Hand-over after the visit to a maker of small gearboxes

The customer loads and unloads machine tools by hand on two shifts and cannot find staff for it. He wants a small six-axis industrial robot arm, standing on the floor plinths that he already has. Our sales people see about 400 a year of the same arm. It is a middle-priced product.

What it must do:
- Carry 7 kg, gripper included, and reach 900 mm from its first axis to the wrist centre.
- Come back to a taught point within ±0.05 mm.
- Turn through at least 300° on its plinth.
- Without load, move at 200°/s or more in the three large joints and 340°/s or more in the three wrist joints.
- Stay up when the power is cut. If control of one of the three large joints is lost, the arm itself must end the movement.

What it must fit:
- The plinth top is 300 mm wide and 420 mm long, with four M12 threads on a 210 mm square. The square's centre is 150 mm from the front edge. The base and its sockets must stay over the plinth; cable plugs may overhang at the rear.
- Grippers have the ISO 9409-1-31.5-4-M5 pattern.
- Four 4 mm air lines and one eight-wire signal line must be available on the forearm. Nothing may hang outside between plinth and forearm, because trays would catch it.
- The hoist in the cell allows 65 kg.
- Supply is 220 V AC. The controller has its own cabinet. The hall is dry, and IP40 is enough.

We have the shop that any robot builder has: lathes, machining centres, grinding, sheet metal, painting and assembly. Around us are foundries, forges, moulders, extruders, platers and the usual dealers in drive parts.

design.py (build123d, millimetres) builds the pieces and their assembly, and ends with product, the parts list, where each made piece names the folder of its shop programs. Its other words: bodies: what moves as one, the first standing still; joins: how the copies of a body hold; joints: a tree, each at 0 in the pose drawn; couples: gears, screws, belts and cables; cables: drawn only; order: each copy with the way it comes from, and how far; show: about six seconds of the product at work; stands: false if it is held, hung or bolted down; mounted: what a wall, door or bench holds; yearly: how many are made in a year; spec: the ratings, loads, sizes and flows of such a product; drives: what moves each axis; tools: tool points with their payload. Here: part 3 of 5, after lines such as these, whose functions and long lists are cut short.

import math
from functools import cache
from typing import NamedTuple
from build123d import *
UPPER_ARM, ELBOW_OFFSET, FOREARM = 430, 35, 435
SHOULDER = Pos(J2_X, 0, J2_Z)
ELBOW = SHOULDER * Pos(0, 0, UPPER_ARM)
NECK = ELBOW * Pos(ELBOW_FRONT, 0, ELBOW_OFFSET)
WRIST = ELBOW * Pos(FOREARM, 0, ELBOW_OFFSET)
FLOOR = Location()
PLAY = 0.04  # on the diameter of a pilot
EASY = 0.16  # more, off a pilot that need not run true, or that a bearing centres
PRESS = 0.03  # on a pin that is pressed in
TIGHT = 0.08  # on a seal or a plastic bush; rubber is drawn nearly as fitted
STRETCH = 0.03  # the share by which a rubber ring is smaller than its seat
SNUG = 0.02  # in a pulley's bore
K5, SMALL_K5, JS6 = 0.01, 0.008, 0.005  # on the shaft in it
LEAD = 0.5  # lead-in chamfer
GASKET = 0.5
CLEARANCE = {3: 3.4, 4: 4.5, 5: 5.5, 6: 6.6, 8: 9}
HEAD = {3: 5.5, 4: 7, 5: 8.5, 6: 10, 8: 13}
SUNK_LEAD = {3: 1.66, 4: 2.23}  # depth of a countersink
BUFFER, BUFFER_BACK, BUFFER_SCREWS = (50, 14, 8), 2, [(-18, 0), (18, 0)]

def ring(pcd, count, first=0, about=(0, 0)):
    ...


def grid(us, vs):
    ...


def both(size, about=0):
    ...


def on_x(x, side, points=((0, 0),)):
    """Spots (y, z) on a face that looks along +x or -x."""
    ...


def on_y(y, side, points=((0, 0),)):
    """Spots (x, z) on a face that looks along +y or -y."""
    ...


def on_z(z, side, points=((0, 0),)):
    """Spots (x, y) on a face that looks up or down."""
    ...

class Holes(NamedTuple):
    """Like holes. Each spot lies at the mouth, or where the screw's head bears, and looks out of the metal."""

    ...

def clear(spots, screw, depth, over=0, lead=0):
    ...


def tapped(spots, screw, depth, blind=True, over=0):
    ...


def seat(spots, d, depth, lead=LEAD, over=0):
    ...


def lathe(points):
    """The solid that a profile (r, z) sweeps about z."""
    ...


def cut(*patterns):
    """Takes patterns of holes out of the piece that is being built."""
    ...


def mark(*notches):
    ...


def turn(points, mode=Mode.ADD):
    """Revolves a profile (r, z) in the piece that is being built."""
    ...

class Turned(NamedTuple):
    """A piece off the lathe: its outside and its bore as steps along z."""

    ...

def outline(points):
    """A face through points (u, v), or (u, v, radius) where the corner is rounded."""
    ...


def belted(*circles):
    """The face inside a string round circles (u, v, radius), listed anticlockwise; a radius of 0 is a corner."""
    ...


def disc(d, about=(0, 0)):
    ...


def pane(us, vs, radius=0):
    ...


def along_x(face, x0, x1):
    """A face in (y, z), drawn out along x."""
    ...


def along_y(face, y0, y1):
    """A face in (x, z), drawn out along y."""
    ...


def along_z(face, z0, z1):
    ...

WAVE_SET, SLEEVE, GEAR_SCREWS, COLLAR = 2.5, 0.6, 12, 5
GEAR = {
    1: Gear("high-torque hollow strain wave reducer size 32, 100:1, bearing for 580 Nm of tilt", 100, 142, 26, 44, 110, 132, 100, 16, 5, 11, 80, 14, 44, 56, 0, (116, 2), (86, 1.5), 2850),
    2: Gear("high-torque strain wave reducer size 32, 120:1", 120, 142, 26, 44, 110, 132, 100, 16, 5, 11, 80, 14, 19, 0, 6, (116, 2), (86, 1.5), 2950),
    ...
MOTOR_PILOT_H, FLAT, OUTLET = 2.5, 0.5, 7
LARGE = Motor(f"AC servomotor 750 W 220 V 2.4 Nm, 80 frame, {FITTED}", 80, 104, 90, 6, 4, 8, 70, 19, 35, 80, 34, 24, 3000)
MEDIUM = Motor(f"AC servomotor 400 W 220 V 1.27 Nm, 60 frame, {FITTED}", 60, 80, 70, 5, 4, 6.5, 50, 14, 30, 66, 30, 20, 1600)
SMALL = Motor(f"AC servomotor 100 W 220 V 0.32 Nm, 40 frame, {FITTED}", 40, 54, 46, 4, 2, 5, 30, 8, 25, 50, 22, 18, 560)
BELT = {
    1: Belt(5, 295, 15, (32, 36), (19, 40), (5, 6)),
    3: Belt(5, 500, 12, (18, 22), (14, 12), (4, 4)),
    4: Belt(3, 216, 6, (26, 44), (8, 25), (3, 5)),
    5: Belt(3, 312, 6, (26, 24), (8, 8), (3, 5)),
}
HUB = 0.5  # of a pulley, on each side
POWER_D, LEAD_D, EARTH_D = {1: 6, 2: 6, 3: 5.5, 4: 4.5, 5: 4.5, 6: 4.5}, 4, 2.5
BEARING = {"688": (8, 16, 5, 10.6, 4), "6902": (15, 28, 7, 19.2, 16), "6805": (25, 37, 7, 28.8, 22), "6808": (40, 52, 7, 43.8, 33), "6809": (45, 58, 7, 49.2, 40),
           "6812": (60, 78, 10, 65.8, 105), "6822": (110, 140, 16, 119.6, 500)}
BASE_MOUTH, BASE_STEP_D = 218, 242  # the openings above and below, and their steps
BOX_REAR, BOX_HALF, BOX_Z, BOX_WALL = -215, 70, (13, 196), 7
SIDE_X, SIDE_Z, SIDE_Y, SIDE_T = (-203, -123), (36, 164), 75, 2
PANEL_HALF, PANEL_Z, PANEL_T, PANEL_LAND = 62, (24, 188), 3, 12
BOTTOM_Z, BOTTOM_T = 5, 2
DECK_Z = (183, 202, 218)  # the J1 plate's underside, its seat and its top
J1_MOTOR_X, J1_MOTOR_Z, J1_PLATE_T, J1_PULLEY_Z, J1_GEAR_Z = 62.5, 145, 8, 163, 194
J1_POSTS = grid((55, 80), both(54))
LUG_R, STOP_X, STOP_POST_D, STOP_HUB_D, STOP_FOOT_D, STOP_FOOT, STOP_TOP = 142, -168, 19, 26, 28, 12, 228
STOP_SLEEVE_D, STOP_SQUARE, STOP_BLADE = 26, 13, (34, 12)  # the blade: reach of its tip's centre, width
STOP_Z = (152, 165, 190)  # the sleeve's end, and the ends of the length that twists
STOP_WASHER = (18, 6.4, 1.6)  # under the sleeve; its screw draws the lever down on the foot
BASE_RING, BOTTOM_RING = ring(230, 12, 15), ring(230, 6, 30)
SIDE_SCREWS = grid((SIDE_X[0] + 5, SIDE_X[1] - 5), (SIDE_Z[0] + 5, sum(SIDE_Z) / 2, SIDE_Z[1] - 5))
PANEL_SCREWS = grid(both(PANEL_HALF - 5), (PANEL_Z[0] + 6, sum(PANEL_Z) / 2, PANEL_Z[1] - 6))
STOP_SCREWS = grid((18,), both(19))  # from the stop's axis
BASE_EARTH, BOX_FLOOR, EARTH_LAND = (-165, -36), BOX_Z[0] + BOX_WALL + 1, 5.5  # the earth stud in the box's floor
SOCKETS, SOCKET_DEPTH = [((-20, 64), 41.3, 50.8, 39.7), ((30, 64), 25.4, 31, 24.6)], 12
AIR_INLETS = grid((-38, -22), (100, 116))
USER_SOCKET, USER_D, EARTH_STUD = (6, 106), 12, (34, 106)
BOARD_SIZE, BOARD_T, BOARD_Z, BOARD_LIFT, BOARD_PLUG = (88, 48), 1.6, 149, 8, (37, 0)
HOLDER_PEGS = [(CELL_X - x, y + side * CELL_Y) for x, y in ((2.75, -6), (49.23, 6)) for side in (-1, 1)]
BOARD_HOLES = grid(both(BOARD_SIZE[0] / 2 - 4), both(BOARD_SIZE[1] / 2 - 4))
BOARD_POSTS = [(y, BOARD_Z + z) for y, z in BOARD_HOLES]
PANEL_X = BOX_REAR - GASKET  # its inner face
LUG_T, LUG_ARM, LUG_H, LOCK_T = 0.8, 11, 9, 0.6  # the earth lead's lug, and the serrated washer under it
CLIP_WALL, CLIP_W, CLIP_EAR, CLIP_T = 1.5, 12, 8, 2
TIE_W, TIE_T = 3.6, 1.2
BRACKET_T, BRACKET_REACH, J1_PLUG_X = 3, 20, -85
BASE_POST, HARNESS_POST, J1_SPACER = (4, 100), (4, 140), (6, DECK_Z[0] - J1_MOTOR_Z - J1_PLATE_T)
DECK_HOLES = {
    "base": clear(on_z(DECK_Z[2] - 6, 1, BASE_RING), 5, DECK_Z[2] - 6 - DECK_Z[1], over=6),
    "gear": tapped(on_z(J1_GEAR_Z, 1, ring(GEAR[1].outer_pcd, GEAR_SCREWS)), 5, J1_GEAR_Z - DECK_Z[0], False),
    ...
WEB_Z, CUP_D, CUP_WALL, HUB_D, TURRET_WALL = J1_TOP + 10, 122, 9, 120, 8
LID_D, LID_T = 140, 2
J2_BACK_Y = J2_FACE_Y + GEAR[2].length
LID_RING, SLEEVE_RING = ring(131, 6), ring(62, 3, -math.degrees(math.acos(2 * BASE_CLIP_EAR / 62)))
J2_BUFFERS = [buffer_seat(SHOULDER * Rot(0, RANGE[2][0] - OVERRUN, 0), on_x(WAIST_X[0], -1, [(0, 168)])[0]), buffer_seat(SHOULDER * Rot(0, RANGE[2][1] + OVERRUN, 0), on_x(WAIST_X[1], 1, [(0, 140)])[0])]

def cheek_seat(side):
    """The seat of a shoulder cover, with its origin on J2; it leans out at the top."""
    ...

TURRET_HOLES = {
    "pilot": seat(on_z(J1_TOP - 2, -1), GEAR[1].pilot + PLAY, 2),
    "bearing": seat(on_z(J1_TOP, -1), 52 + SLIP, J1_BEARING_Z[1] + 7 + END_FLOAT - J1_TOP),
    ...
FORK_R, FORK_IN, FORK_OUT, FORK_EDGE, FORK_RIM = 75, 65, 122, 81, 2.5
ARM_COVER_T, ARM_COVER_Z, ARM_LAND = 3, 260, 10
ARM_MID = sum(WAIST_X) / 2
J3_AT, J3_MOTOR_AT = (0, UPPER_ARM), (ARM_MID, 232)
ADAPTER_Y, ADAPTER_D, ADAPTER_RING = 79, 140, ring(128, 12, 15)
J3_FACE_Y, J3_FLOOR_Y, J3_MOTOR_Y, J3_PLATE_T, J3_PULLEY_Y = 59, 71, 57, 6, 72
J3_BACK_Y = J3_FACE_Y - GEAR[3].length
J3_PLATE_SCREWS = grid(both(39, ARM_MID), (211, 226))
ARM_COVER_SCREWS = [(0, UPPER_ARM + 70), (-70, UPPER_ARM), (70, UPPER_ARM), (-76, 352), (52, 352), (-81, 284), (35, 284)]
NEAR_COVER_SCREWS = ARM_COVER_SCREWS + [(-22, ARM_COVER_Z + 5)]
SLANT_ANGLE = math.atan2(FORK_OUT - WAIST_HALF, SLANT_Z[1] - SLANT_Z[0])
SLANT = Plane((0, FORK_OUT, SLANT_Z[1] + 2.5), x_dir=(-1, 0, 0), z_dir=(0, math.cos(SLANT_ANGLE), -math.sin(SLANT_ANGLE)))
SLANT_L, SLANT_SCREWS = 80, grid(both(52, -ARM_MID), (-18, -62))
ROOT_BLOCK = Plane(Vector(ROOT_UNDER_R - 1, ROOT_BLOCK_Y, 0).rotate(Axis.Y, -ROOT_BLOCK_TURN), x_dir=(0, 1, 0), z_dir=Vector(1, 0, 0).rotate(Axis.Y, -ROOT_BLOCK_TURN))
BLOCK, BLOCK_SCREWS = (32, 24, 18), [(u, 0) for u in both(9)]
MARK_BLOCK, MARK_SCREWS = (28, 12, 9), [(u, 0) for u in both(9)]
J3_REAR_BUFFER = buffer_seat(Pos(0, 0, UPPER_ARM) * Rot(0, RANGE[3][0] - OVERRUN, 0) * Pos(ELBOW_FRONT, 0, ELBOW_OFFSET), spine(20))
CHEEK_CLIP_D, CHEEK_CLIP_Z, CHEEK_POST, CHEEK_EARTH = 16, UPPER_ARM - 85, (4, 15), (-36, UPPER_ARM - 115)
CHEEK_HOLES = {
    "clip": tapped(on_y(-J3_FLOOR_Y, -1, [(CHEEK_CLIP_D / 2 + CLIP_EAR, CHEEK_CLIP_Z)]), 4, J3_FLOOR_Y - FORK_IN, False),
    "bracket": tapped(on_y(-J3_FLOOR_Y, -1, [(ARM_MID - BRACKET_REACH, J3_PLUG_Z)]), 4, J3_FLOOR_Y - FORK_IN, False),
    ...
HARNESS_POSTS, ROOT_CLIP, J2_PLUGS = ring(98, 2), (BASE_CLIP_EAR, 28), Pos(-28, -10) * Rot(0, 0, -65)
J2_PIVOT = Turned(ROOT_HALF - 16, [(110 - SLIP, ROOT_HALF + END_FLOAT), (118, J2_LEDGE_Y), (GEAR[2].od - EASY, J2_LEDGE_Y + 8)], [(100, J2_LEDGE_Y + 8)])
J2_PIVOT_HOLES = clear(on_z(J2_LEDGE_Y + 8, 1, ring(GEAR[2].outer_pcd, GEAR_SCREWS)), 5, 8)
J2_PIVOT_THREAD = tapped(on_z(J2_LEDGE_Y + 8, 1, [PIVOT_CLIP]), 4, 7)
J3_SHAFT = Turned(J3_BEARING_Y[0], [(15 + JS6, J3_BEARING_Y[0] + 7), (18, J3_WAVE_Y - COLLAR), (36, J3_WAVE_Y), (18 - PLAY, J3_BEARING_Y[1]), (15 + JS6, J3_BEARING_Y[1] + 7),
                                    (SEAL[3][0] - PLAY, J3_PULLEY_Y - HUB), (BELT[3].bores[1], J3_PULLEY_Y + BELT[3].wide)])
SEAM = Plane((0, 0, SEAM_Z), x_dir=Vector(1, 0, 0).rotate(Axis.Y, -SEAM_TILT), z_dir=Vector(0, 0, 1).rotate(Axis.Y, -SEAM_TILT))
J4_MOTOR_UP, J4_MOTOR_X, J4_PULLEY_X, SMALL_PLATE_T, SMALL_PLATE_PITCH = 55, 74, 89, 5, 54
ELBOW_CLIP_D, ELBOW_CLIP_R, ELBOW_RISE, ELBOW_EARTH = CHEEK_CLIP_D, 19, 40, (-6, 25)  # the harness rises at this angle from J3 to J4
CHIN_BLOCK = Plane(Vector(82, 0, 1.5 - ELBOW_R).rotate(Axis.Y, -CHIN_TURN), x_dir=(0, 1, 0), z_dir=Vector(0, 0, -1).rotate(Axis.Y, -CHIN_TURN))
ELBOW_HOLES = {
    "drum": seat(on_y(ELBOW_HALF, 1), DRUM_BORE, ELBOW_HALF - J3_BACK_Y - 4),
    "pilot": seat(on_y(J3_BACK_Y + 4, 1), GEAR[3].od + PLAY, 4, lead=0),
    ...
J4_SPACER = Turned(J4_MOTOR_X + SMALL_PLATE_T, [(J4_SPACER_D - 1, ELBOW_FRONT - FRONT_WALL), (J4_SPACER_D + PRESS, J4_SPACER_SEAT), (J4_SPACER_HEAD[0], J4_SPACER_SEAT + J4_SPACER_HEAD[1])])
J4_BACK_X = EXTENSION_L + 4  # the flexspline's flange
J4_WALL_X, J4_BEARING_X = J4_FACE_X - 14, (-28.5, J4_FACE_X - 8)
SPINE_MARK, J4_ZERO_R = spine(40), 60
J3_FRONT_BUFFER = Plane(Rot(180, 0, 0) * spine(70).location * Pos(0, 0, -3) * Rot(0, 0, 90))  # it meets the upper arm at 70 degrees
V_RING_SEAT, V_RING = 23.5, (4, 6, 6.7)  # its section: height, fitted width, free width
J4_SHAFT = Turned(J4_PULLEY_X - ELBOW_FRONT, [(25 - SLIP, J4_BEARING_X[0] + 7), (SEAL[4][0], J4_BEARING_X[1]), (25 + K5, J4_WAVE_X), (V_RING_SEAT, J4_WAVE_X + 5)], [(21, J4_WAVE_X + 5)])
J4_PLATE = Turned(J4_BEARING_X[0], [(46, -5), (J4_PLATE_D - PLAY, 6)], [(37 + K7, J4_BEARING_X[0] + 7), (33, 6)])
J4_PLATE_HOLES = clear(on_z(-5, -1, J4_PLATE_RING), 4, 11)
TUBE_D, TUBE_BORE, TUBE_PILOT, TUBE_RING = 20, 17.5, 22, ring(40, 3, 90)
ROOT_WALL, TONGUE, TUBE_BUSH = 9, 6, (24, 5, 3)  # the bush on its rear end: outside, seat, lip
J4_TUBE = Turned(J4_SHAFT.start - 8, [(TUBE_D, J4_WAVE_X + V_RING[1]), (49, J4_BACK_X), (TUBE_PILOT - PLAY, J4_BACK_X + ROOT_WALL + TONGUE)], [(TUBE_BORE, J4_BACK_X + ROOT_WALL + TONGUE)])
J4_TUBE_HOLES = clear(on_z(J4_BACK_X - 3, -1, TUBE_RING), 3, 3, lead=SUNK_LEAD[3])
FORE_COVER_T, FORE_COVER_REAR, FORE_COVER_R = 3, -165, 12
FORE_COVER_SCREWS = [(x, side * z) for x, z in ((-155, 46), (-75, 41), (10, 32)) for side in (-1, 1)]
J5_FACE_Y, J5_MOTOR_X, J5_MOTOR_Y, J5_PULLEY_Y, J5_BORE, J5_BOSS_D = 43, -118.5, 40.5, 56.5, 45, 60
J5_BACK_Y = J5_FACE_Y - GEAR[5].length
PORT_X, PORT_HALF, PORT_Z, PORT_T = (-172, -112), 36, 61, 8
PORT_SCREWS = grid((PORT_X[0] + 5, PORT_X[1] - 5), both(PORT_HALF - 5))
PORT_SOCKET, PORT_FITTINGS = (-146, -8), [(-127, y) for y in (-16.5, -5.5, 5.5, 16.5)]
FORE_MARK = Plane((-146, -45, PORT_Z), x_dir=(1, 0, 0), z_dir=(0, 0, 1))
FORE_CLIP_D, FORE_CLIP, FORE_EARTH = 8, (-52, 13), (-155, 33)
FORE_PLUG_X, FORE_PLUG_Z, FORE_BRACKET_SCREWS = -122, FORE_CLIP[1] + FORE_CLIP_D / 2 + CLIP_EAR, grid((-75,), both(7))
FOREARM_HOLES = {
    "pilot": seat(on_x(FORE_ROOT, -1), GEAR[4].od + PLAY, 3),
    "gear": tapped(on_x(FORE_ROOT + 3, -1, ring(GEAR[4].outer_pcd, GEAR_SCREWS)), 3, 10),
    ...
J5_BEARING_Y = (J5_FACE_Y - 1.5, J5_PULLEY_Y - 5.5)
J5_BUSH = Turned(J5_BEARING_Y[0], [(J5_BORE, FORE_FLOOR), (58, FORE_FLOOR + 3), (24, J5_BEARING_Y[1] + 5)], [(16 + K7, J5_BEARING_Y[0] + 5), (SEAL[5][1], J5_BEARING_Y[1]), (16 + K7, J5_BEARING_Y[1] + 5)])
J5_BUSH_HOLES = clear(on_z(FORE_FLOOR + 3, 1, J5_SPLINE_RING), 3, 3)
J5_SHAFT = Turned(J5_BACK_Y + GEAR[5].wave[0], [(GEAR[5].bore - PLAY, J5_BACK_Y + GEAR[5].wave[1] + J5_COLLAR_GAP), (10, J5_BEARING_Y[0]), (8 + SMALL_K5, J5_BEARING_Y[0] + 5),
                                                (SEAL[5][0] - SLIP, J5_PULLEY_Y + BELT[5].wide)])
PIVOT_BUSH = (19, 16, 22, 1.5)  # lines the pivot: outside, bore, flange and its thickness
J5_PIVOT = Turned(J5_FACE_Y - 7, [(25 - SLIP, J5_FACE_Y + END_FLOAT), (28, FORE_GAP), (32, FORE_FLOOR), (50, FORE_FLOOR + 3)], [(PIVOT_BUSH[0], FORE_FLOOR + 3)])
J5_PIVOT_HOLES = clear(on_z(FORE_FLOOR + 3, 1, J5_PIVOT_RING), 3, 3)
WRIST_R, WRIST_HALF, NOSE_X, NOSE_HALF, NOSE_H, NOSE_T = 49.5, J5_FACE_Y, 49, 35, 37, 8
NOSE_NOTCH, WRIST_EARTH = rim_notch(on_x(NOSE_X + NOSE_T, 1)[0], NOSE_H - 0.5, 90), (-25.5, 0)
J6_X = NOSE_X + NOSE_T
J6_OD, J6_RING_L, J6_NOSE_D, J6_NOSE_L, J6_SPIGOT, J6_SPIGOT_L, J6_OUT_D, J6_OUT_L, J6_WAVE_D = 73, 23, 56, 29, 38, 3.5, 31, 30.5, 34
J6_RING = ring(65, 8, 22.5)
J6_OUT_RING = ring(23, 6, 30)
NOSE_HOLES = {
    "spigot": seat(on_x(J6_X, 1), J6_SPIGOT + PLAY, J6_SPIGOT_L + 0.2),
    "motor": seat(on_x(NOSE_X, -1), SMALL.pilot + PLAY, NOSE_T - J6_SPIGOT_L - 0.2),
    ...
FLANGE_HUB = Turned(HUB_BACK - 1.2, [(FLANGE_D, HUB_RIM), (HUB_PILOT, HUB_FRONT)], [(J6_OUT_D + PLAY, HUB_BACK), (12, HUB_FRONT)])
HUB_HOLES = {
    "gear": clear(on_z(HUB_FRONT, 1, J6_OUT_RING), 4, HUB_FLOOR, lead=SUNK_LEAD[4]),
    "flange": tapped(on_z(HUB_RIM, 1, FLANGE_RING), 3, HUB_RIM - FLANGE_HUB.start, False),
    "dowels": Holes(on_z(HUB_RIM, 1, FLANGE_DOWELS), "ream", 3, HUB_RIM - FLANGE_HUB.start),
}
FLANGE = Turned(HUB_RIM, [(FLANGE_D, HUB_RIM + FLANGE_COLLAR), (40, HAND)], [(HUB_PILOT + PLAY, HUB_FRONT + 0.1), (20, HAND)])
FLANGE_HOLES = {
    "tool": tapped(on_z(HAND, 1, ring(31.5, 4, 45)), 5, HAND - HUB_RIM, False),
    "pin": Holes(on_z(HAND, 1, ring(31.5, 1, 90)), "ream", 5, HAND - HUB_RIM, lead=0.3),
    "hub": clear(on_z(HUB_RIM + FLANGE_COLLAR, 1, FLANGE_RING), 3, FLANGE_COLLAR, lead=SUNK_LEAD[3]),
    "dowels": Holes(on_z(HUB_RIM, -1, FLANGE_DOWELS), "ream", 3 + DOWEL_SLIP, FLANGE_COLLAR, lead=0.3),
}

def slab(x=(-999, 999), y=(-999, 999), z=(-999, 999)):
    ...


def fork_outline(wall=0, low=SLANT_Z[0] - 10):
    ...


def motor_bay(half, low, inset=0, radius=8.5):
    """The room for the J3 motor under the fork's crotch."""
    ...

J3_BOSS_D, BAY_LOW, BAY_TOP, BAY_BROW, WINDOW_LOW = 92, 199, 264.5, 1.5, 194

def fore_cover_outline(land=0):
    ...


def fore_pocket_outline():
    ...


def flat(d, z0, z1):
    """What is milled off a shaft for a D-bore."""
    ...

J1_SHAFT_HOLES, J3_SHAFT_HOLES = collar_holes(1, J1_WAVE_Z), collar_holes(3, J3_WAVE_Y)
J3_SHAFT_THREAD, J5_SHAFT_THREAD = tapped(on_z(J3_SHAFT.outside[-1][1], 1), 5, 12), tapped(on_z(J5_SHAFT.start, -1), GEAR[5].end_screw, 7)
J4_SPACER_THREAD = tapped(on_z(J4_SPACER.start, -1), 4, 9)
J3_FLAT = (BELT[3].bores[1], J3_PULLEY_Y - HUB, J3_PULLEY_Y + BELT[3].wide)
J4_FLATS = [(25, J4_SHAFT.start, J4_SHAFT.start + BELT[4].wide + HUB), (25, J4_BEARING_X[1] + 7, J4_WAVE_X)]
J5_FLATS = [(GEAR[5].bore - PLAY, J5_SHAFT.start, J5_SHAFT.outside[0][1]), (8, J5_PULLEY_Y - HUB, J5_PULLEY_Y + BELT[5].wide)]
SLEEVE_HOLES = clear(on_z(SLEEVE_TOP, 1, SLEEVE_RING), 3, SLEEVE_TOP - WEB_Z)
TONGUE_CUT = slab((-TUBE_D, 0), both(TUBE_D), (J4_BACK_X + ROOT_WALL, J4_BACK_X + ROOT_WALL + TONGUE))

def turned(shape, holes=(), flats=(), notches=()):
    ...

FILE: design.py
def make_j2_pivot():
    return turned(J2_PIVOT, [J2_PIVOT_HOLES, J2_PIVOT_THREAD])


def make_j3_shaft():
    return turned(J3_SHAFT, [J3_SHAFT_HOLES, J3_SHAFT_THREAD], [J3_FLAT])


def make_j4_shaft():
    return turned(J4_SHAFT, flats=J4_FLATS)


def make_j4_cable_tube():
    with BuildPart() as piece:
        turn(J4_TUBE.profile())
        add(TONGUE_CUT, mode=Mode.SUBTRACT)
        cut(J4_TUBE_HOLES)
    return piece.part


def make_j4_spacer():
    return turned(J4_SPACER, [J4_SPACER_THREAD])


def make_j4_bearing_plate():
    return turned(J4_PLATE, [J4_PLATE_HOLES])


def make_j5_bush():
    return turned(J5_BUSH, [J5_BUSH_HOLES])


def make_j5_shaft():
    return turned(J5_SHAFT, [J5_SHAFT_THREAD], J5_FLATS)


def make_j5_pivot():
    return turned(J5_PIVOT, [J5_PIVOT_HOLES])


def make_flange_hub():
    return turned(FLANGE_HUB, HUB_HOLES.values())


def make_tool_flange():
    return turned(FLANGE, FLANGE_HOLES.values())


# ---------------------------------------------------------------- plates and covers cut from sheet; each lies on z = 0
# Gaskets are drawn as thick as they are cut; their screws squeeze them by a fifth
class Plate(NamedTuple):
    face: Face  # as it leaves the laser
    thickness: float
    holes: list = ()  # drilled, tapped or bored afterwards


def pierced(face, *patterns):
    """A face less patterns of round holes: (points, diameter)."""
    return face.cut(*[disc(d, p) for points, d in patterns for p in points]).face()


def slot(about, d, along):
    """The slot by which a belt is tensioned."""
    return belted(*[(about[0] + way * along[0], about[1] + way * along[1], d / 2) for way in (-1, 1)])


def plate(shape):
    with BuildPart() as piece:
        extrude(shape.face, shape.thickness, dir=(0, 0, 1))
        cut(*shape.holes)
    return piece.part


def motor_plate(face, thickness, motor, about, screws, screw, along):
    """The motor stands on its top."""
    face = pierced(face, ([about], motor.pilot - 0.7)).cut(*[slot(p, CLEARANCE[screw], along) for p in screws]).face()
    return Plate(face, thickness, [seat(on_z(thickness, 1, [about]), motor.pilot + PLAY, thickness), tapped(on_z(thickness, 1, ring(motor.pcd, 4, 45, about)), motor.screw, thickness, False)])


TENSION = 1.5
SIDE_FACE, PANEL_FACE = pane(SIDE_X, SIDE_Z, 4), pane(both(PANEL_HALF), PANEL_Z, 4)
SIDE_PLATE = Plate(pierced(SIDE_FACE, (SIDE_SCREWS, CLEARANCE[3])), SIDE_T)
SIDE_GASKET = Plate(SIDE_PLATE.face.cut(pane((SIDE_X[0] + 11, SIDE_X[1] - 11), (SIDE_Z[0] + 11, SIDE_Z[1] - 11), 6)).face(), GASKET)
SOCKET_SCREWS = [p for (y, z), *_, pitch in SOCKETS for p in grid(both(pitch / 2, y), both(pitch / 2, z))]
PANEL = Plate(
    pierced(PANEL_FACE, (PANEL_SCREWS, CLEARANCE[4]), *[([place], barrel + 0.5) for place, barrel, *_ in SOCKETS]),
    PANEL_T,
    [tapped(on_z(PANEL_T, 1, points), screw, PANEL_T, False) for points, screw in ((SOCKET_SCREWS, 3), (AIR_INLETS + [EARTH_STUD], 5), ([USER_SOCKET], USER_D))]
    + [Holes(on_z(PANEL_T, 1, BOARD_POSTS), "drill", 4.2, PANEL_T)],
)
PANEL_GASKET = Plate(pierced(PANEL_FACE, (PANEL_SCREWS, CLEARANCE[4])).cut(pane(both(PANEL_HALF - PANEL_LAND), (PANEL_Z[0] + PANEL_LAND, PANEL_Z[1] - PANEL_LAND), 6)).face(), GASKET)
BOTTOM_COVER = Plate(pierced(disc(BASE_STEP_D - 1), (BOTTOM_RING, CLEARANCE[4])), BOTTOM_T)
LID = Plate(pierced(disc(LID_D), (LID_RING, CLEARANCE[3])), LID_T)
LID_GASKET = Plate(pierced(LID.face, ([(0, 0)], CUP_D)), GASKET)
J1_MOTOR_PLATE = motor_plate((pane((J1_MOTOR_X - 42, 120), both(64), 8) & disc(BASE_MOUTH - 2)).face(), J1_PLATE_T, LARGE, (J1_MOTOR_X, 0), J1_POSTS, 6, (TENSION, 0))
J3_MOTOR_PLATE = motor_plate(motor_bay(48, BAY_LOW, 1.5, 7), J3_PLATE_T, MEDIUM, J3_MOTOR_AT, J3_PLATE_SCREWS, 6, (0, TENSION))
SMALL_MOTOR_PLATE = motor_plate(pane(both(22), both(SMALL_PLATE_PITCH / 2 + 8), 6), SMALL_PLATE_T, SMALL, (0, 0), grid((0,), both(SMALL_PLATE_PITCH / 2)), 4, (TENSION, 0))
ARM_COVER = Plate(pierced(fork_outline(0.5, ARM_COVER_Z), (NEAR_COVER_SCREWS, CLEARANCE[3])), ARM_COVER_T)
FORE_COVER = Plate(fore_cover_outline(), FORE_COVER_T, [clear(on_z(FORE_COVER_T, 1, FORE_COVER_SCREWS), 3, FORE_COVER_T, lead=SUNK_LEAD[3])])
FORE_GASKET = Plate(pierced(fore_cover_outline(), (FORE_COVER_SCREWS, CLEARANCE[3])).cut(fore_pocket_outline()).face(), GASKET)
# In-line plugs of a motor's power lead and its encoder lead: width, length, and place across the pair
# Either passes a round hole of 13, so the finished harness and the J6 motor's leads go through every sleeve, tube and bush with their plugs on, one after the other
PLUGS, PLUG_H, PLUGS_HALF = [(9.8, 25, 4), (7.8, 22, -5)], 8, 8.9
FORE_PLUGS = [Pos(FORE_PLUG_X, -FORE_PLUG_Z) * Rot(0, 0, 180), Pos(FORE_PLUG_X, FORE_PLUG_Z)]


def bracket(face, screws, screw, pairs, holes=()):
    """A plate with two slots for the tie round each pair of plugs."""
    slots = [slot((0, y), BRACKET_T, (2, 0)).moved(pair) for pair in pairs for y in both(PLUGS_HALF + TIE_T)]
    return Plate(pierced(face, (screws, CLEARANCE[screw])).cut(*slots).face(), BRACKET_T, holes)


PLUG_BRACKET = bracket(pane(both(8), (-BRACKET_REACH - 16, 6), 4), [(0, 0)], 4, [Pos(0, -BRACKET_REACH)])
HARNESS_PLATE = bracket(belted((*HARNESS_POSTS[0], 5.5), (*ROOT_CLIP, 6), (-10, ROOT_CLIP[1], 6), (*HARNESS_POSTS[1], 5.5), (-36, -20, 5), (-15, -20, 5)),
                        HARNESS_POSTS, 4, [J2_PLUGS], [tapped(on_z(BRACKET_T, 1, [ROOT_CLIP]), 4, BRACKET_T, False)])
FORE_BRACKET_HALF = [(-69, 12, 4), (FORE_PLUG_X + 7, 6, 4), (FORE_PLUG_X + 7, FORE_PLUG_Z + 15, 3), (FORE_PLUG_X - 7, FORE_PLUG_Z + 15, 3)]
FORE_BRACKET = bracket(outline(FORE_BRACKET_HALF + [(x, -z, r) for x, z, r in FORE_BRACKET_HALF[::-1]]), FORE_BRACKET_SCREWS, 3, FORE_PLUGS)
# The far arm cover is bent down over the J3 motor's pulley
FLAP_HALF = 57


def make_box_side_plate():
    return plate(SIDE_PLATE)


def make_box_side_gasket():
    return plate(SIDE_GASKET)


def make_connector_panel():
    return plate(PANEL)


def make_panel_gasket():
    return plate(PANEL_GASKET)


def make_bottom_cover():
    return plate(BOTTOM_COVER)


def make_turret_lid():
    return plate(LID)


def make_lid_gasket():
    return plate(LID_GASKET)


def make_j1_motor_plate():
    return plate(J1_MOTOR_PLATE)


def make_j3_motor_plate():
    return plate(J3_MOTOR_PLATE)


def make_small_motor_plate():
    return plate(SMALL_MOTOR_PLATE)


def make_plug_bracket():
    return plate(PLUG_BRACKET)


def make_j2_harness_plate():
    return plate(HARNESS_PLATE)


def make_forearm_plug_bracket():
    return plate(FORE_BRACKET)


def make_arm_cover():
    return plate(ARM_COVER)


def make_forearm_cover():
    return plate(FORE_COVER)


def make_forearm_gasket():
    return plate(FORE_GASKET)


BELT_COVER_BEND = 1.5 * ARM_COVER_T  # inner radius
BELT_COVER_SETBACK = BELT_COVER_BEND * math.tan(SLANT_ANGLE / 2)
BELT_COVER_TOP = pierced(fork_outline(0.5, SLANT.origin.Z + BELT_COVER_SETBACK), (ARM_COVER_SCREWS, CLEARANCE[3]))
BELT_COVER_FLAP = pierced(pane(both(FLAP_HALF, -ARM_MID), (-SLANT_L, -BELT_COVER_SETBACK)), (SLANT_SCREWS, CLEARANCE[3]))


def make_belt_cover():
    knee = Axis((0, FORK_OUT - BELT_COVER_BEND, SLANT.origin.Z + BELT_COVER_SETBACK), (-1, 0, 0))
    with BuildPart() as cover:
        add(along_y(BELT_COVER_TOP, FORK_OUT, FORK_OUT + ARM_COVER_T))
        revolve(pane(both(FLAP_HALF, ARM_MID), (FORK_OUT, FORK_OUT + ARM_COVER_T)).moved(Pos(0, 0, knee.position.Z)), knee, math.degrees(SLANT_ANGLE))
        add(along_z(BELT_COVER_FLAP, 0, ARM_COVER_T).moved(SLANT.location))
    return cover.part


def make_battery_board():
    return plate(Plate(pierced(pane(both(BOARD_SIZE[0] / 2), both(BOARD_SIZE[1] / 2)), (BOARD_HOLES, 3.2), (HOLDER_PEGS, 2.64)), BOARD_T))


# ---------------------------------------------------------------- milled pieces
STOP_FOOT_TOP = BOX_Z[1] + STOP_FOOT
STOP_HOLES = clear(on_z(STOP_FOOT_TOP - 8.5, 1, STOP_SCREWS), 8, STOP_FOOT - 8.5, over=8.5)
STOP_FACE = belted((0, 0, STOP_FOOT_D / 2), *[(*screw, 10) for screw in STOP_SCREWS])
STOP_BLANK = Turned(STOP_Z[0], [(STOP_SLEEVE_D - EASY, BOX_Z[1]), (74, STOP_FOOT_TOP)], [(STOP_SQUARE + 0.5, STOP_Z[1]), (STOP_POST_D, STOP_FOOT_TOP)])
STOP_SHANK, STOP_SOCKET = (pane(both(size / 2), both(size / 2)) for size in (STOP_SQUARE, STOP_SQUARE + 2 * PLAY))
LEVER_END, LEVER_TOP, LEVER_ROOT_R, LEVER_JOURNAL = STOP_Z[0] + 0.3, DECK_Z[2], 5, STOP_POST_D - EASY
LEVER_THREAD = tapped(on_z(LEVER_END, -1), 6, 8)
# These blocks seat the level and the dial gauges with which the works find the zeros
BLOCK_FACE, MARK_FACE = (pane(both(size[0] / 2), both(size[1] / 2), 2) for size in (BLOCK, MARK_BLOCK))
BLOCK_HOLES = clear(on_z(BLOCK[2] - 5, 1, BLOCK_SCREWS), 4, BLOCK[2] - 5, over=5)
MARK_HOLES = clear(on_z(MARK_BLOCK[2] - 3.5, 1, MARK_SCREWS), 3, MARK_BLOCK[2] - 3.5, over=3.5)
PORT_FACE, PORT_TOP = pane(PORT_X, both(PORT_HALF), 3), PORT_Z + PORT_T
PORT_HOLES = [clear(on_z(PORT_TOP, 1, PORT_SCREWS), 4, PORT_T), tapped(on_z(PORT_TOP, 1, PORT_FITTINGS), 5, PORT_T, False), tapped(on_z(PORT_TOP, 1, [PORT_SOCKET]), USER_D, PORT_T, False)]
NOSE_FACE = pane(both(NOSE_HALF), both(NOSE_H), 5)


def make_j1_stop():
    with BuildPart() as stop:
        turn(STOP_BLANK.profile())
        add(along_z(STOP_FACE, STOP_Z[0], STOP_FOOT_TOP), mode=Mode.INTERSECT)
        add(along_z(STOP_SOCKET, *STOP_Z[:2]), mode=Mode.SUBTRACT)
        cut(STOP_HOLES)
    return stop.part


def lever_face():
    """Hub and blade."""
    with BuildSketch() as head:
        Circle(STOP_HUB_D / 2)
        add(belted((0, 0, STOP_BLADE[1] / 2), (STOP_BLADE[0], 0, STOP_BLADE[1] / 2)))
        fillet([v for v in head.vertices() if 0 < v.X < STOP_HUB_D / 2 and v.Y], LEVER_ROOT_R)
    return head.face()


def make_stop_lever():
    with BuildPart() as lever:
        add(along_z(lever_face(), STOP_FOOT_TOP, LEVER_TOP))
        add(along_z(disc(STOP_POST_D), LEVER_TOP, STOP_TOP))
        add(along_z(disc(LEVER_JOURNAL), STOP_Z[2], STOP_FOOT_TOP))
        add(along_z(STOP_SHANK, LEVER_END, STOP_Z[2]))
        cut(LEVER_THREAD)
    return lever.part


def make_reference_block():
    with BuildPart() as block:
        extrude(BLOCK_FACE, BLOCK[2], dir=(0, 0, 1))
        cut(BLOCK_HOLES)
    return block.part


def make_zero_mark():
    with BuildPart() as block:
        extrude(MARK_FACE, MARK_BLOCK[2], dir=(0, 0, 1))
        cut(MARK_HOLES)
    return block.part


def make_port_plate():
    with BuildPart() as block:
        add(along_z(PORT_FACE, PORT_Z, PORT_TOP))
        cut(*PORT_HOLES)
    return block.part


def make_j6_adapter():
    with BuildPart() as adapter:
        add(along_x(NOSE_FACE, NOSE_X, J6_X))
        cut(*NOSE_HOLES.values())
        mark(NOSE_NOTCH)
    return adapter.part


# ---------------------------------------------------------------- bought pieces
def d_section(d):
    return disc(d).cut(pane((d / 2 - FLAT, d), both(d))).face()


O_RING_LIFT = 0.39  # half the groove's depth, in cords


def raceway(r, z):
    """The crossed rollers' track, going up."""
    return [(r, z - 3), (r + 2, z), (r, z + 3)]


def groove(seal, z, into):
    """An O-ring's groove in the face at z, going outward; it squeezes the cord by 22%."""
    r, wide, floor = sum(seal) / 2, 0.7 * seal[1], z + into * 2 * O_RING_LIFT * seal[1]
    return [(r - wide, z), (r - wide, floor), (r + wide, floor), (r + wide, z)]


@cache
def make_flexspline(gear):
    r, bore = gear.pilot / 2 + 0.1, gear.wave_d / 2 + 0.05
    with BuildPart() as piece:
        turn([(bore, 0), *groove(gear.seal, 0, 1), (gear.od / 2 - LEAD, 0), (gear.od / 2, LEAD), (gear.od / 2, gear.ring), (r, gear.ring),
              *raceway(r, gear.ring / 2 + 1)[::-1], (r, 2), (bore + SLEEVE, 2), (bore + SLEEVE, gear.wave[1]), (bore, gear.wave[1])])
        cut(clear(on_z(gear.ring, 1, ring(gear.outer_pcd, GEAR_SCREWS)), gear.screw, gear.ring))
    return piece.part


def spline_threads(gear):
    return Holes(on_z(gear.length, 1, gear.inner_holes()), "tap", gear.screw, gear.thread)


@cache
def make_circular_spline(gear):
    r, bore, recess = gear.pilot / 2, gear.wave_d / 2 + SLEEVE + 0.15, (gear.wave_d + 3 + PLAY) / 2
    with BuildPart() as piece:
        turn([(bore, 2.1), (r, 2.1), *raceway(r, gear.ring / 2 + 1), (r, gear.length - 0.3), (r - 0.3, gear.length), *groove(gear.face_seal, gear.length, -1)[::-1],
              (recess, gear.length), (recess, gear.length - 2), (bore, gear.length - 2)])
        cut(spline_threads(gear))
    return piece.part


def wave_threads(gear):
    return Holes(on_z(gear.wave[0], -1, ring(gear.wave_pcd, 4, 45)), "tap", 3, 9)


# The hubs with a blind bore, in the gear's own z: diameter, back, floor
J2_SHAFT_END = J2_BACK_Y - ADAPTER_Y - LARGE.reach
WAVE_HUB = {GEAR[2]: (32, J2_SHAFT_END - 5, J2_SHAFT_END), GEAR[5]: (14, GEAR[5].wave[0] - 2.5, GEAR[5].wave[0])}


def lead_in(d, z, way):
    """The chamfer at the mouth of a D-bore that opens toward +z or -z."""
    return lathe([(0, z), (d / 2 + LEAD, z), (d / 2 - 2 * FLAT, z - way * (LEAD + 2 * FLAT)), (0, z - way * (LEAD + 2 * FLAT))])


def wave_cam(d, z0, z1):
    """Cam and thin ball bearing."""
    return [(0, z0), (d / 2, z0), (d / 2, z1), (d / 2 - 1, z1), (d / 2 - 1, z1 - 1), (d / 2 - 3, z1 - 1), (d / 2 - 3, z1), (0, z1)]


@cache
def make_wave_generator(gear):
    with BuildPart() as piece:
        turn(wave_cam(gear.wave_d, *gear.wave))
        if gear.wave_pcd:
            add(along_z(disc(gear.bore), 0, gear.length), mode=Mode.SUBTRACT)
            cut(wave_threads(gear))
        elif gear.end_screw:
            d, back, floor = WAVE_HUB[gear]
            add(along_z(disc(d), back, gear.wave[0]))
            add([along_z(d_section(gear.bore + SNUG), floor, gear.length), along_z(disc(CLEARANCE[gear.end_screw]), 0, gear.length), lead_in(gear.bore, gear.wave[1], 1)], mode=Mode.SUBTRACT)
        else:  # it is pressed on, until its hub meets the front bearing
            back = J4_BACK_X - J4_BEARING_X[1] - 7
            add(along_z(disc(gear.bore + 3.5), gear.wave[0], back))
            add([along_z(d_section(gear.bore + K5 - PRESS), 0, back), lead_in(gear.bore, back, 1)], mode=Mode.SUBTRACT)
    return piece.part


J6_CUP, J6_CUP_L, J6_HUB_D, J6_SHAFT_END = J6_WAVE_D / 2 + 0.05, 22, 16, SMALL.reach - NOSE_T
J6_OUT_THREADS = Holes(on_z(J6_OUT_L, 1, J6_OUT_RING), "tap", 4, 7.5)
J6_HUB_THREAD = Holes(on_x(J6_HUB_D / 2, 1, [(0, 12.5)]), "tap", 3, (J6_HUB_D - SMALL.shaft) / 2 + 1)

def make_j6_circular_spline():
    r = J6_CUP + SLEEVE + 0.1
    with BuildPart() as piece:
        turn([(r, -J6_SPIGOT_L), (J6_SPIGOT / 2, -J6_SPIGOT_L), (J6_SPIGOT / 2, 0), (J6_OD / 2, 0), (J6_OD / 2, J6_RING_L - 1), (J6_OD / 2 - 1, J6_RING_L), (J6_NOSE_D / 2, J6_RING_L), (J6_NOSE_D / 2, J6_NOSE_L - 1),
              (J6_NOSE_D / 2 - 1, J6_NOSE_L), (r, J6_NOSE_L), *raceway(r, J6_RING_L)[::-1]])
        cut(clear(on_z(J6_RING_L, 1, J6_RING), 4, J6_RING_L))
    return piece.part


def make_j6_flexspline():
    r = J6_CUP + SLEEVE
    with BuildPart() as piece:
        turn([(J6_CUP, 0), (r, 0), *raceway(r, J6_RING_L), (r, J6_NOSE_L), (J6_OUT_D / 2, J6_NOSE_L), (J6_OUT_D / 2, J6_OUT_L), (0, J6_OUT_L), (0, J6_CUP_L), (J6_CUP, J6_CUP_L)])
        cut(J6_OUT_THREADS)
    return piece.part


def make_j6_wave_generator():
    """The motor's shaft goes home on the floor of its bore, and a set screw holds it there."""
    with BuildPart() as piece:
        turn(wave_cam(J6_WAVE_D, 0.5, 8))
        add(along_z(disc(J6_HUB_D), 7, J6_SHAFT_END + 2))
        add([along_z(d_section(SMALL.shaft + SNUG), 0, J6_SHAFT_END), lead_in(SMALL.shaft, 0.5, -1)], mode=Mode.SUBTRACT)
        cut(J6_HUB_THREAD)
    return piece.part


def motor_section(motor):
    """The square frame, with its corners relieved for the screws."""
    room = HEAD[motor.screw] / 2 + 0.6
    return pane(both(motor.frame / 2), both(motor.frame / 2)).cut(*[belted((u, v, room), (2 * u, 2 * v, 2.2 * room)) for u, v in ring(motor.pcd, 4, 45)]).face()


def rotor_steps(motor, gap=0):
    tail = -motor.case - motor.brake - motor.encoder / 2
    return [(0, tail - gap), (motor.shaft / 2 + gap, tail - gap), (motor.shaft / 2 + gap, 10 - motor.case - gap), (motor.frame / 4 + gap, 10 - motor.case - gap), (motor.frame / 4 + gap, gap - 10),
            (motor.shaft / 2 + gap, gap - 10), (motor.shaft / 2 + gap, motor.reach - LEAD), (motor.shaft / 2 + gap - LEAD, motor.reach), (0, motor.reach)]


@cache
def make_motor_stator(motor):
    with BuildPart() as piece:
        add(along_z(motor_section(motor), -motor.case, -motor.flange))
        add(along_z((pane(both(motor.frame / 2), both(motor.frame / 2)) & disc(motor.corners)).face(), -motor.flange, 0))
        add(along_z(disc(motor.pilot), 0, MOTOR_PILOT_H))
        for outlet in motor.outlets():
            add(slab(both(motor.frame / 9, outlet.X), (0, motor.frame / 2 + OUTLET), (outlet.Z, outlet.Z + 10)))
        turn(rotor_steps(motor, 0.04), Mode.SUBTRACT)
        cut(clear(on_z(0, 1, motor.holes()), motor.screw, motor.flange))
    return piece.part


@cache
def make_motor_brake(motor):
    with BuildPart() as piece:
        add(along_z(motor_section(motor), -motor.case - motor.brake, -motor.case))
        turn(rotor_steps(motor, 0.04), Mode.SUBTRACT)
    return piece.part


@cache
def make_motor_encoder(motor):
    top, r = -motor.case - motor.brake, 0.4 * motor.frame
    with BuildPart() as piece:
        turn([(0, top), (r, top), (r, top - motor.encoder + 2), (r - 2, top - motor.encoder), (0, top - motor.encoder)])
        turn(rotor_steps(motor, 0.04), Mode.SUBTRACT)
    return piece.part


SHAFT_THREAD = Holes(on_z(LARGE.reach, 1), "tap", 6, 14)


@cache
def make_motor_rotor(motor):
    with BuildPart() as piece:
        turn(rotor_steps(motor))
        add(flat(motor.shaft, 6, motor.reach), mode=Mode.SUBTRACT)
        if motor is LARGE:
            cut(SHAFT_THREAD)
    return piece.part


# No driver reaches the side of the J3 input pulley, so a screw in the shaft's end clamps it; the others have a set screw
SET_PULLEYS = [(j, k) for j in BELT for k in (0, 1) if (j, k) != (3, 1)]


def set_screw_thread(joint, k):
    belt = BELT[joint]
    return Holes(on_x(belt.od(k) / 2, 1, [(0, belt.wide / 2)] * ((joint, k) in SET_PULLEYS)), "tap", belt.set_screws[0], (belt.od(k) - belt.bores[k]) / 2 + 1)


@cache
def make_pulley(joint, k):
    belt = BELT[joint]
    d = belt.od(k)
    with BuildPart() as piece:
        with BuildSketch(Plane.XY.offset(1)):
            Circle(d / 2)
            with PolarLocations(d / 2 - 0.1 * belt.pitch, belt.teeth[k]):
                Circle(0.3 * belt.pitch, mode=Mode.SUBTRACT)
        extrude(amount=belt.wide - 1)
        add([along_z(disc(d + 4.4), z, z + 1) for z in (0, belt.wide - 1)[: k + 1]])
        add(along_z(disc(belt.bores[k] + 2.5), -HUB, belt.wide + HUB))
        add(along_z(d_section(belt.bores[k] + SNUG), -1, belt.wide + 1), mode=Mode.SUBTRACT)
        if (joint, k) in SET_PULLEYS:
            cut(set_screw_thread(joint, k))
    return piece.part


def make_belt(belt, motor_at, input_at=(0, 0)):
    # It lies between the pulleys' flanges, and is drawn without its teeth
    run = lambda back: belted((*motor_at, belt.od(0) / 2 + back), (*input_at, belt.od(1) / 2 + back))
    with BuildPart() as piece:
        add(along_z(run(0.34 * belt.pitch).cut(run(0)).face(), 1.5, 1.5 + belt.width))
    return piece.part


@cache
def make_bearing_ring(size, outer):
    bore, od, width, split_d, _ = BEARING[size]
    with BuildPart() as piece:
        inside, outside = (split_d + 0.5, od) if outer else (bore, split_d)
        turn([(inside / 2, 0), (outside / 2, 0), (outside / 2, width), (inside / 2, width)])
    return piece.part


@cache
def make_o_ring(seal):
    with BuildPart() as piece:
        Torus(sum(seal) / 2, seal[1] / 2)
    return piece.part


def make_shaft_seal(shaft, seat_d, width):
    """Its open side, at the top, looks at the grease."""
    r, outer = (shaft - TIGHT) / 2, (seat_d + TIGHT) / 2
    wall = (outer - r) / 4
    with BuildPart() as piece:
        turn([(r + wall / 2, 0), (outer - 0.3, 0), (outer, 0.3), (outer, width), (outer - wall, width), (outer - wall, wall), (r + 1.6 * wall, wall), (r + 1.6 * wall, 0.9 * width), (r + wall / 2, 0.9 * width),
              (r, 0.7 * width), (r + wall / 2, 0.4 * width)])
    return piece.part


def make_v_ring():
    r, (high, _, wide) = V_RING_SEAT * (1 - STRETCH) / 2, V_RING
    with BuildPart() as piece:
        turn([(r, 0), (r + high, 0), (r + high, 3), (r + 1.2, 3.4), (r + high, wide - 0.6), (r + high, wide), (r, 4.7)])
    return piece.part


WASHER = {4: (9, 0.8), 5: (15, 1.2), 6: (12, 1.6)}  # captive under a head: outside, thickness


@cache
def make_screw(kind, d, length):
    """ISO 4762 cap, ISO 7380 button, ISO 10642 countersunk or ISO 4026 set screw, or a cap screw with a DIN 6900 captive washer."""
    across, under = WASHER[d] if kind == "DIN6900" else (0, 0)
    point = [(0, under - length), (0.38 * d, under - length), (d / 2, 0.12 * d + under - length)]
    cap, cap_key = [(HEAD[d] / 2, under), (HEAD[d] / 2, under + 0.9 * d), (0.45 * HEAD[d], under + d)], {3: 2.5, 4: 3, 5: 4, 6: 5, 8: 6}[d]
    head, top, key = {
        "ISO4762": ([(d / 2, 0), *cap], d, cap_key),
        "DIN6900": ([(d / 2, 0), (across / 2, 0), (across / 2, under), *cap], under + d, cap_key),
        "ISO7380": ([(d / 2, 0), (0.95 * d, 0), (0.95 * d, 0.083 * d), (0.86 * d, 0.22 * d), (0.39 * d, 0.55 * d)], 0.55 * d, {3: 2, 4: 2.5}.get(d)),
        "ISO10642": ([(d / 2, -0.62 * d), (1.12 * d, 0)], 0, {3: 2, 4: 2.5}.get(d)),
        "ISO4026": ([(d / 2, 0)], 0, d / 2),
    }[kind]
    with BuildPart() as screw:
        turn([*point, *head, (0, top)])
        with BuildSketch(Plane.XY.offset(top)):
            RegularPolygon(key / 2, 6, major_radius=False)
        extrude(amount=-0.55 * d if top >= d else -0.65 * key, mode=Mode.SUBTRACT)
    return screw.part


def tube(d, bore, length):
    with BuildPart() as piece:
        with BuildSketch():
            Circle(d / 2)
            Circle(bore / 2, mode=Mode.SUBTRACT)
        extrude(amount=length)
    return piece.part


def make_stop_washer():
    return tube(*STOP_WASHER)


def make_shim(bore, seat_d):
    return tube(seat_d - EASY, bore, SHIM_T)


BUFFER_HOLES = clear(on_z(BUFFER_BACK, 1, BUFFER_SCREWS), 4, BUFFER_BACK, over=BUFFER[2] - BUFFER_BACK)


def make_buffer():
    with BuildPart() as piece:
        extrude(pane(both(BUFFER[0] / 2), both(BUFFER[1] / 2), 3), BUFFER[2], dir=(0, 0, 1))
        cut(BUFFER_HOLES)
    return piece.part


def make_tube_bush():
    """It caps the rear end of the J4 cable tube with a bell mouth."""
    (d, deep, lip), r = TUBE_BUSH, TUBE_BORE / 2
    with BuildPart() as piece:
        turn([(r, 0), (r, -1), (r + 0.6, 0.6 - lip), (r + 2, -lip), (d / 2, -lip), (d / 2, deep), ((TUBE_D - TIGHT) / 2, deep), ((TUBE_D - TIGHT) / 2, 0)])
    return piece.part


def make_pivot_bush():
    (d, bore, flange, thick), end = PIVOT_BUSH, J5_PIVOT.outside[-1][1]
    return turned(Turned(J5_PIVOT.start, [(d + TIGHT, end), (flange, end + thick)], [(bore, end + thick)]))


def make_cable_tie():
    """Round the tube's tongue and the harness."""
    with BuildPart() as piece:
        with BuildSketch():
            for grown, mode in ((TIE_T, Mode.ADD), (0, Mode.SUBTRACT)):
                r = (TUBE_PILOT - PLAY) / 2 + grown
                with BuildLine():
                    CenterArc((0, 0), r, -90, 180)
                    EllipticalCenterArc((0, 0), TUBE_BORE / 2 + grown, r, start_angle=90, arc_size=180)
                make_face(mode=mode)
            with Locations((TUBE_PILOT / 2 + 2.5, 0)):
                Rectangle(4, 5)
        extrude(amount=TIE_W)
    return piece.part


def make_tie(head, *circles):
    """A cable tie, drawn tight round circles (u, v, radius)."""
    with BuildPart() as piece:
        with BuildSketch():
            add(belted(*[(u, v, r + TIE_T) for u, v, r in circles]))
            with Locations(head):
                Rectangle(5, 5)
            add(belted(*circles), mode=Mode.SUBTRACT)
        extrude(amount=TIE_W / 2, both=True)
    return piece.part


def plug_backs(floor):
    """The upper corners of a pair of plugs."""
    return [(u, floor + PLUG_H - 1, 1) for u in (PLUGS_HALF - 1, 1 - PLUGS_HALF)]


def make_plug_tie():
    return make_tie((-PLUGS_HALF - 2.5, PLUG_H / 2), *[(u, -BRACKET_T, 0) for u in both(PLUGS_HALF)], *plug_backs(0))


# A tie round a small motor's brake holds J4's plugs, and at J6 the two leads and the earth lead, ahead of their loop
SMALL_HALF, MOTOR_TIE_Z, J6_EARTH_U = SMALL.frame / 2, -SMALL.case - SMALL.brake / 2, 11.5
SMALL_FLAT = max(v.X for v in motor_section(SMALL).vertices() if v.X < SMALL_HALF - 0.01)
SMALL_CORNERS = [(u, v, 0) for u, v in ((-SMALL_HALF, SMALL_FLAT), (-SMALL_HALF, -SMALL_FLAT), (-SMALL_FLAT, -SMALL_HALF), (SMALL_FLAT, -SMALL_HALF), (SMALL_HALF, -SMALL_FLAT), (SMALL_HALF, SMALL_FLAT))]


def make_j4_motor_tie():
    return make_tie((0, SMALL_HALF + PLUG_H + 2.5), *SMALL_CORNERS, *plug_backs(SMALL_HALF))


def make_j6_motor_tie():
    leads = zip((J6_EARTH_U, *[outlet.X for outlet in SMALL.outlets()[::-1]]), (EARTH_D, POWER_D[6], LEAD_D))
    return make_tie((-11, SMALL_HALF + 3.5), *SMALL_CORNERS, *[(u, SMALL_HALF + d / 2, d / 2) for u, d in leads], (-SMALL_FLAT, SMALL_HALF, 0))


def make_plug(wide, length):
    """An in-line plug in its socket; it lies on z = 0, with the motor's half toward +x."""
    with BuildPart() as piece:
        add(along_x(pane(both(wide / 2), (0, PLUG_H), 1), -length / 2, 4))
        add(along_x(pane(both(wide / 2 - 0.8), (1, PLUG_H - 1.2), 1), 4, length / 2))
        add(slab((4, 9), both(1.5), (PLUG_H / 2, PLUG_H)))  # the latch
    return piece.part


@cache
def make_dowel(d, length):
    return turned(Turned(0, [(d, length)]))


def make_standoff():
    return tube(4.2, 3, BOARD_LIFT)


def make_earth_washer(d):
    return tube(2 * d, d + 0.3, LOCK_T)


def make_earth_lug(d):
    """A ring terminal whose barrel stands up."""
    with BuildPart() as lug:
        add(along_z(pierced(belted((0, 0, d), (LUG_ARM, 0, 2.5)), ([(0, 0)], d + 0.3)), 0, LUG_T))
        add(along_z(pierced(disc(4.6, (LUG_ARM, 0)), ([(LUG_ARM, 0)], 3.2)), LUG_T, LUG_H))
    return lug.part


@cache
def make_nut(d, flats, height):
    corner = flats / math.sqrt(3) + 0.05
    lead = corner - flats / 2
    with BuildPart() as nut:
        with BuildSketch():
            RegularPolygon(flats / 2, 6, major_radius=False)
            Circle(d / 2, mode=Mode.SUBTRACT)
        extrude(amount=height)
        turn([(0, 0), (flats / 2, 0), (corner, 0.8 * lead), (corner, height - 0.8 * lead), (flats / 2, height), (0, height)], Mode.INTERSECT)
    return nut.part


def make_clip(d, screw):
    """A padded P-clip; its ear lies on z = 0 with the screw at the origin, and the harness runs along y."""
    centre = (-d / 2 - CLIP_EAR, d / 2 + CLIP_WALL)
    with BuildPart() as clip:
        add(along_y(pierced(disc(d + 2 * CLIP_WALL, centre), ([centre], d)), *both(CLIP_W / 2)))
        add(slab((centre[0], CLIP_W / 2), both(CLIP_W / 2), (0, CLIP_T)))
        cut(clear(on_z(CLIP_T, 1), screw, CLIP_T))
    return clip.part


def post_thread(d, length):
    return Holes(on_z(length, 1), "tap", d, min(2 * d + 2, length - 2))


def make_post(d, length):
    """A hexagon spacer with a stud below and a thread above."""
    with BuildPart() as post:
        with BuildSketch():
            RegularPolygon(HEAD[d] / 2, 6, major_radius=False)
        extrude(amount=length)
        add(along_z(disc(d), -1.5 * d, 0))
        cut(post_thread(d, length))
    return post.part


def make_socket(barrel, flange, pitch):
    """A circular panel socket with a square flange."""
    with BuildPart() as piece:
        add(along_z(pane(both(flange / 2), both(flange / 2), 3), 0, 3))
        turn([(0, -SOCKET_DEPTH), (barrel / 2, -SOCKET_DEPTH), (barrel / 2, 18), (barrel / 2 - 2, 18), (barrel / 2 - 2, 8), (0, 8)])
        cut(clear(on_z(3, 1, grid(both(pitch / 2), both(pitch / 2))), 3, 3))
    return piece.part


FITTING_SHANK, BARB = 9, 4


def make_fitting(thread, flats, height, bore, barb=0):
    """An air fitting, with a barb for the tube inside, or the user socket: a hexagon on a threaded shank."""
    with BuildPart() as piece:
        with BuildSketch():
            RegularPolygon(flats / 2, 6, major_radius=False)
        extrude(amount=height - 4)
        turn([(0, -FITTING_SHANK), (thread / 2, -FITTING_SHANK), (thread / 2, 0), (flats / 2 - 0.5, 0), (flats / 2 - 0.5, height), (0, height)])
        add(along_z(disc(bore), 4, height), mode=Mode.SUBTRACT)
        if barb:
            turn([(0, -FITTING_SHANK - barb), (1.25, -FITTING_SHANK - barb), (1.6, -FITTING_SHANK - barb / 2), (1.3, -FITTING_SHANK - barb / 2), (1.3, -FITTING_SHANK), (0, -FITTING_SHANK)])
            add(along_z(disc(1.8), -FITTING_SHANK - barb, 5), mode=Mode.SUBTRACT)
    return piece.part


# ---------------------------------------------------------------- where things sit
def at(frame, spots, turn=0):
    return frame * spots[0].location * Rot(0, 0, turn)


def each(frame, spots):
    return [frame * spot.location for spot in spots]


UP, DOWN, AHEAD, BACK, FAR, NEAR = [0, 0, 1], [0, 0, -1], [1, 0, 0], [-1, 0, 0], [0, 1, 0], [0, -1, 0]
# Frames whose z runs along a joint's axis
J2_AXIS, J2_NEAR = at(SHOULDER, on_y(0, 1)), at(SHOULDER, on_y(0, -1))
J3_AXIS, J4_AXIS, J6_AXIS = at(ELBOW, on_y(0, 1)), at(NECK, on_x(0, 1)), at(WRIST, on_x(0, 1))
J5_AXIS, J5_NEAR = at(WRIST, on_y(0, 1)), at(WRIST, on_y(0, -1))
OVER = Rot(180, 0, 0)
GEAR_AT = {1: Pos(0, 0, J1_GEAR_Z), 2: J2_AXIS * Pos(0, 0, J2_BACK_Y) * OVER, 3: J3_AXIS * Pos(0, 0, J3_BACK_Y), 4: J4_AXIS * Pos(0, 0, J4_BACK_X) * OVER, 5: J5_AXIS * Pos(0, 0, J5_BACK_Y), 6: J6_AXIS * Pos(0, 0, J6_X)}
MOTOR_AT = {
    1: at(FLOOR, on_z(J1_MOTOR_Z, 1, [(J1_MOTOR_X, 0)]), 90),
    2: at(SHOULDER, on_y(ADAPTER_Y, 1)),
    3: at(SHOULDER, on_y(J3_MOTOR_Y, 1, [J3_MOTOR_AT])),
    4: at(ELBOW, on_x(J4_MOTOR_X, 1, [(0, ELBOW_OFFSET + J4_MOTOR_UP)])),
    5: at(WRIST, on_y(J5_MOTOR_Y, 1, [(J5_MOTOR_X, 0)]), 90),
    6: at(WRIST, on_x(NOSE_X, 1), 90),
}
ROTOR_AT = {**MOTOR_AT, 2: J2_AXIS * Pos(0, 0, ADAPTER_Y), 6: J6_AXIS * Pos(0, 0, NOSE_X)}
INPUT_PULLEY_AT = {1: Pos(0, 0, J1_PULLEY_Z), 3: J3_AXIS * Pos(0, 0, J3_PULLEY_Y), 4: J4_AXIS * Pos(0, 0, J4_SHAFT.start), 5: J5_AXIS * Pos(0, 0, J5_PULLEY_Y)}
MOTOR_PULLEY_AT = {j: MOTOR_AT[j] * Pos(0, 0, z) for j, z in {1: J1_PULLEY_Z - J1_MOTOR_Z, 3: J3_PULLEY_Y - J3_MOTOR_Y, 4: J4_PULLEY_X - J4_MOTOR_X, 5: J5_PULLEY_Y - J5_MOTOR_Y}.items()}
SMALL_PLATE_AT = [MOTOR_AT[j] * Pos(0, 0, SMALL_PLATE_T) * OVER * Rot(0, 0, 90) for j in (4, 5)]
PANEL_AT = Plane.YZ.offset(PANEL_X - PANEL_T).location
PANEL_OUT = PANEL_X - PANEL_T
BOARD_AT = at(FLOOR, on_x(PANEL_OUT + BOARD_LIFT, 1, [(0, BOARD_Z)]))
FAR_COVER_AT, NEAR_COVER_AT, CAP_AT = cheek_seat(1).location, cheek_seat(-1).location, ELBOW * SEAM.location
BLOCK_AT, MARK_AT = [SHOULDER * ROOT_BLOCK.location, ELBOW * CHIN_BLOCK.location], [NECK * SPINE_MARK.location, WRIST * FORE_MARK.location]
BUFFER_AT = [*each(FLOOR, J2_BUFFERS), at(SHOULDER, [J3_REAR_BUFFER]), at(NECK, [J3_FRONT_BUFFER])]
SEAL_AT = {1: Pos(0, 0, DECK_Z[0]), 3: J3_AXIS * Pos(0, 0, J3_FLOOR_Y) * OVER, 4: J4_AXIS * Pos(0, 0, J4_WALL_X), 5: J5_AXIS * Pos(0, 0, J5_BEARING_Y[1] - 0.5) * OVER}
STOP_AT = Pos(STOP_X, 0, 0)
# The earth studs of the panel and the base; the castings are not painted inside
EARTH_AT = {"panel": at(FLOOR, on_x(PANEL_X, 1, [EARTH_STUD]), -90), "base": at(FLOOR, on_z(BOX_FLOOR, 1, [BASE_EARTH]))}
# The earth lug of each link, on bare metal
LUG_AT = {
    "turret": at(FLOOR, TURRET_HOLES["earth"].spots, 320),
    "upper arm": at(SHOULDER, CHEEK_HOLES["earth"].spots),
    "elbow": at(ELBOW, ELBOW_HOLES["earth"].spots, 60),
    "forearm": at(WRIST, on_y(J5_MOTOR_Y - 8, -1, [FORE_EARTH]), 170),
    "wrist": at(WRIST, on_x(NOSE_X, -1, [WRIST_EARTH]), -90),
}
BASE_POST_AT, CHEEK_POST_AT = at(FLOOR, DECK_HOLES["clip"].spots, -90), at(SHOULDER, CHEEK_HOLES["clip"].spots)
BASE_CLIP_AT, TURRET_CLIP_AT, CHEEK_CLIP_AT = BASE_POST_AT * Pos(0, 0, BASE_POST[1]), at(FLOOR, SLEEVE_HOLES.spots), CHEEK_POST_AT * Pos(0, 0, CHEEK_POST[1])
ELBOW_CLIP_AT, FORE_CLIP_AT = at(ELBOW, ELBOW_HOLES["clip"].spots, ELBOW_RISE - 90), at(WRIST, FOREARM_HOLES["clip"].spots, -90)
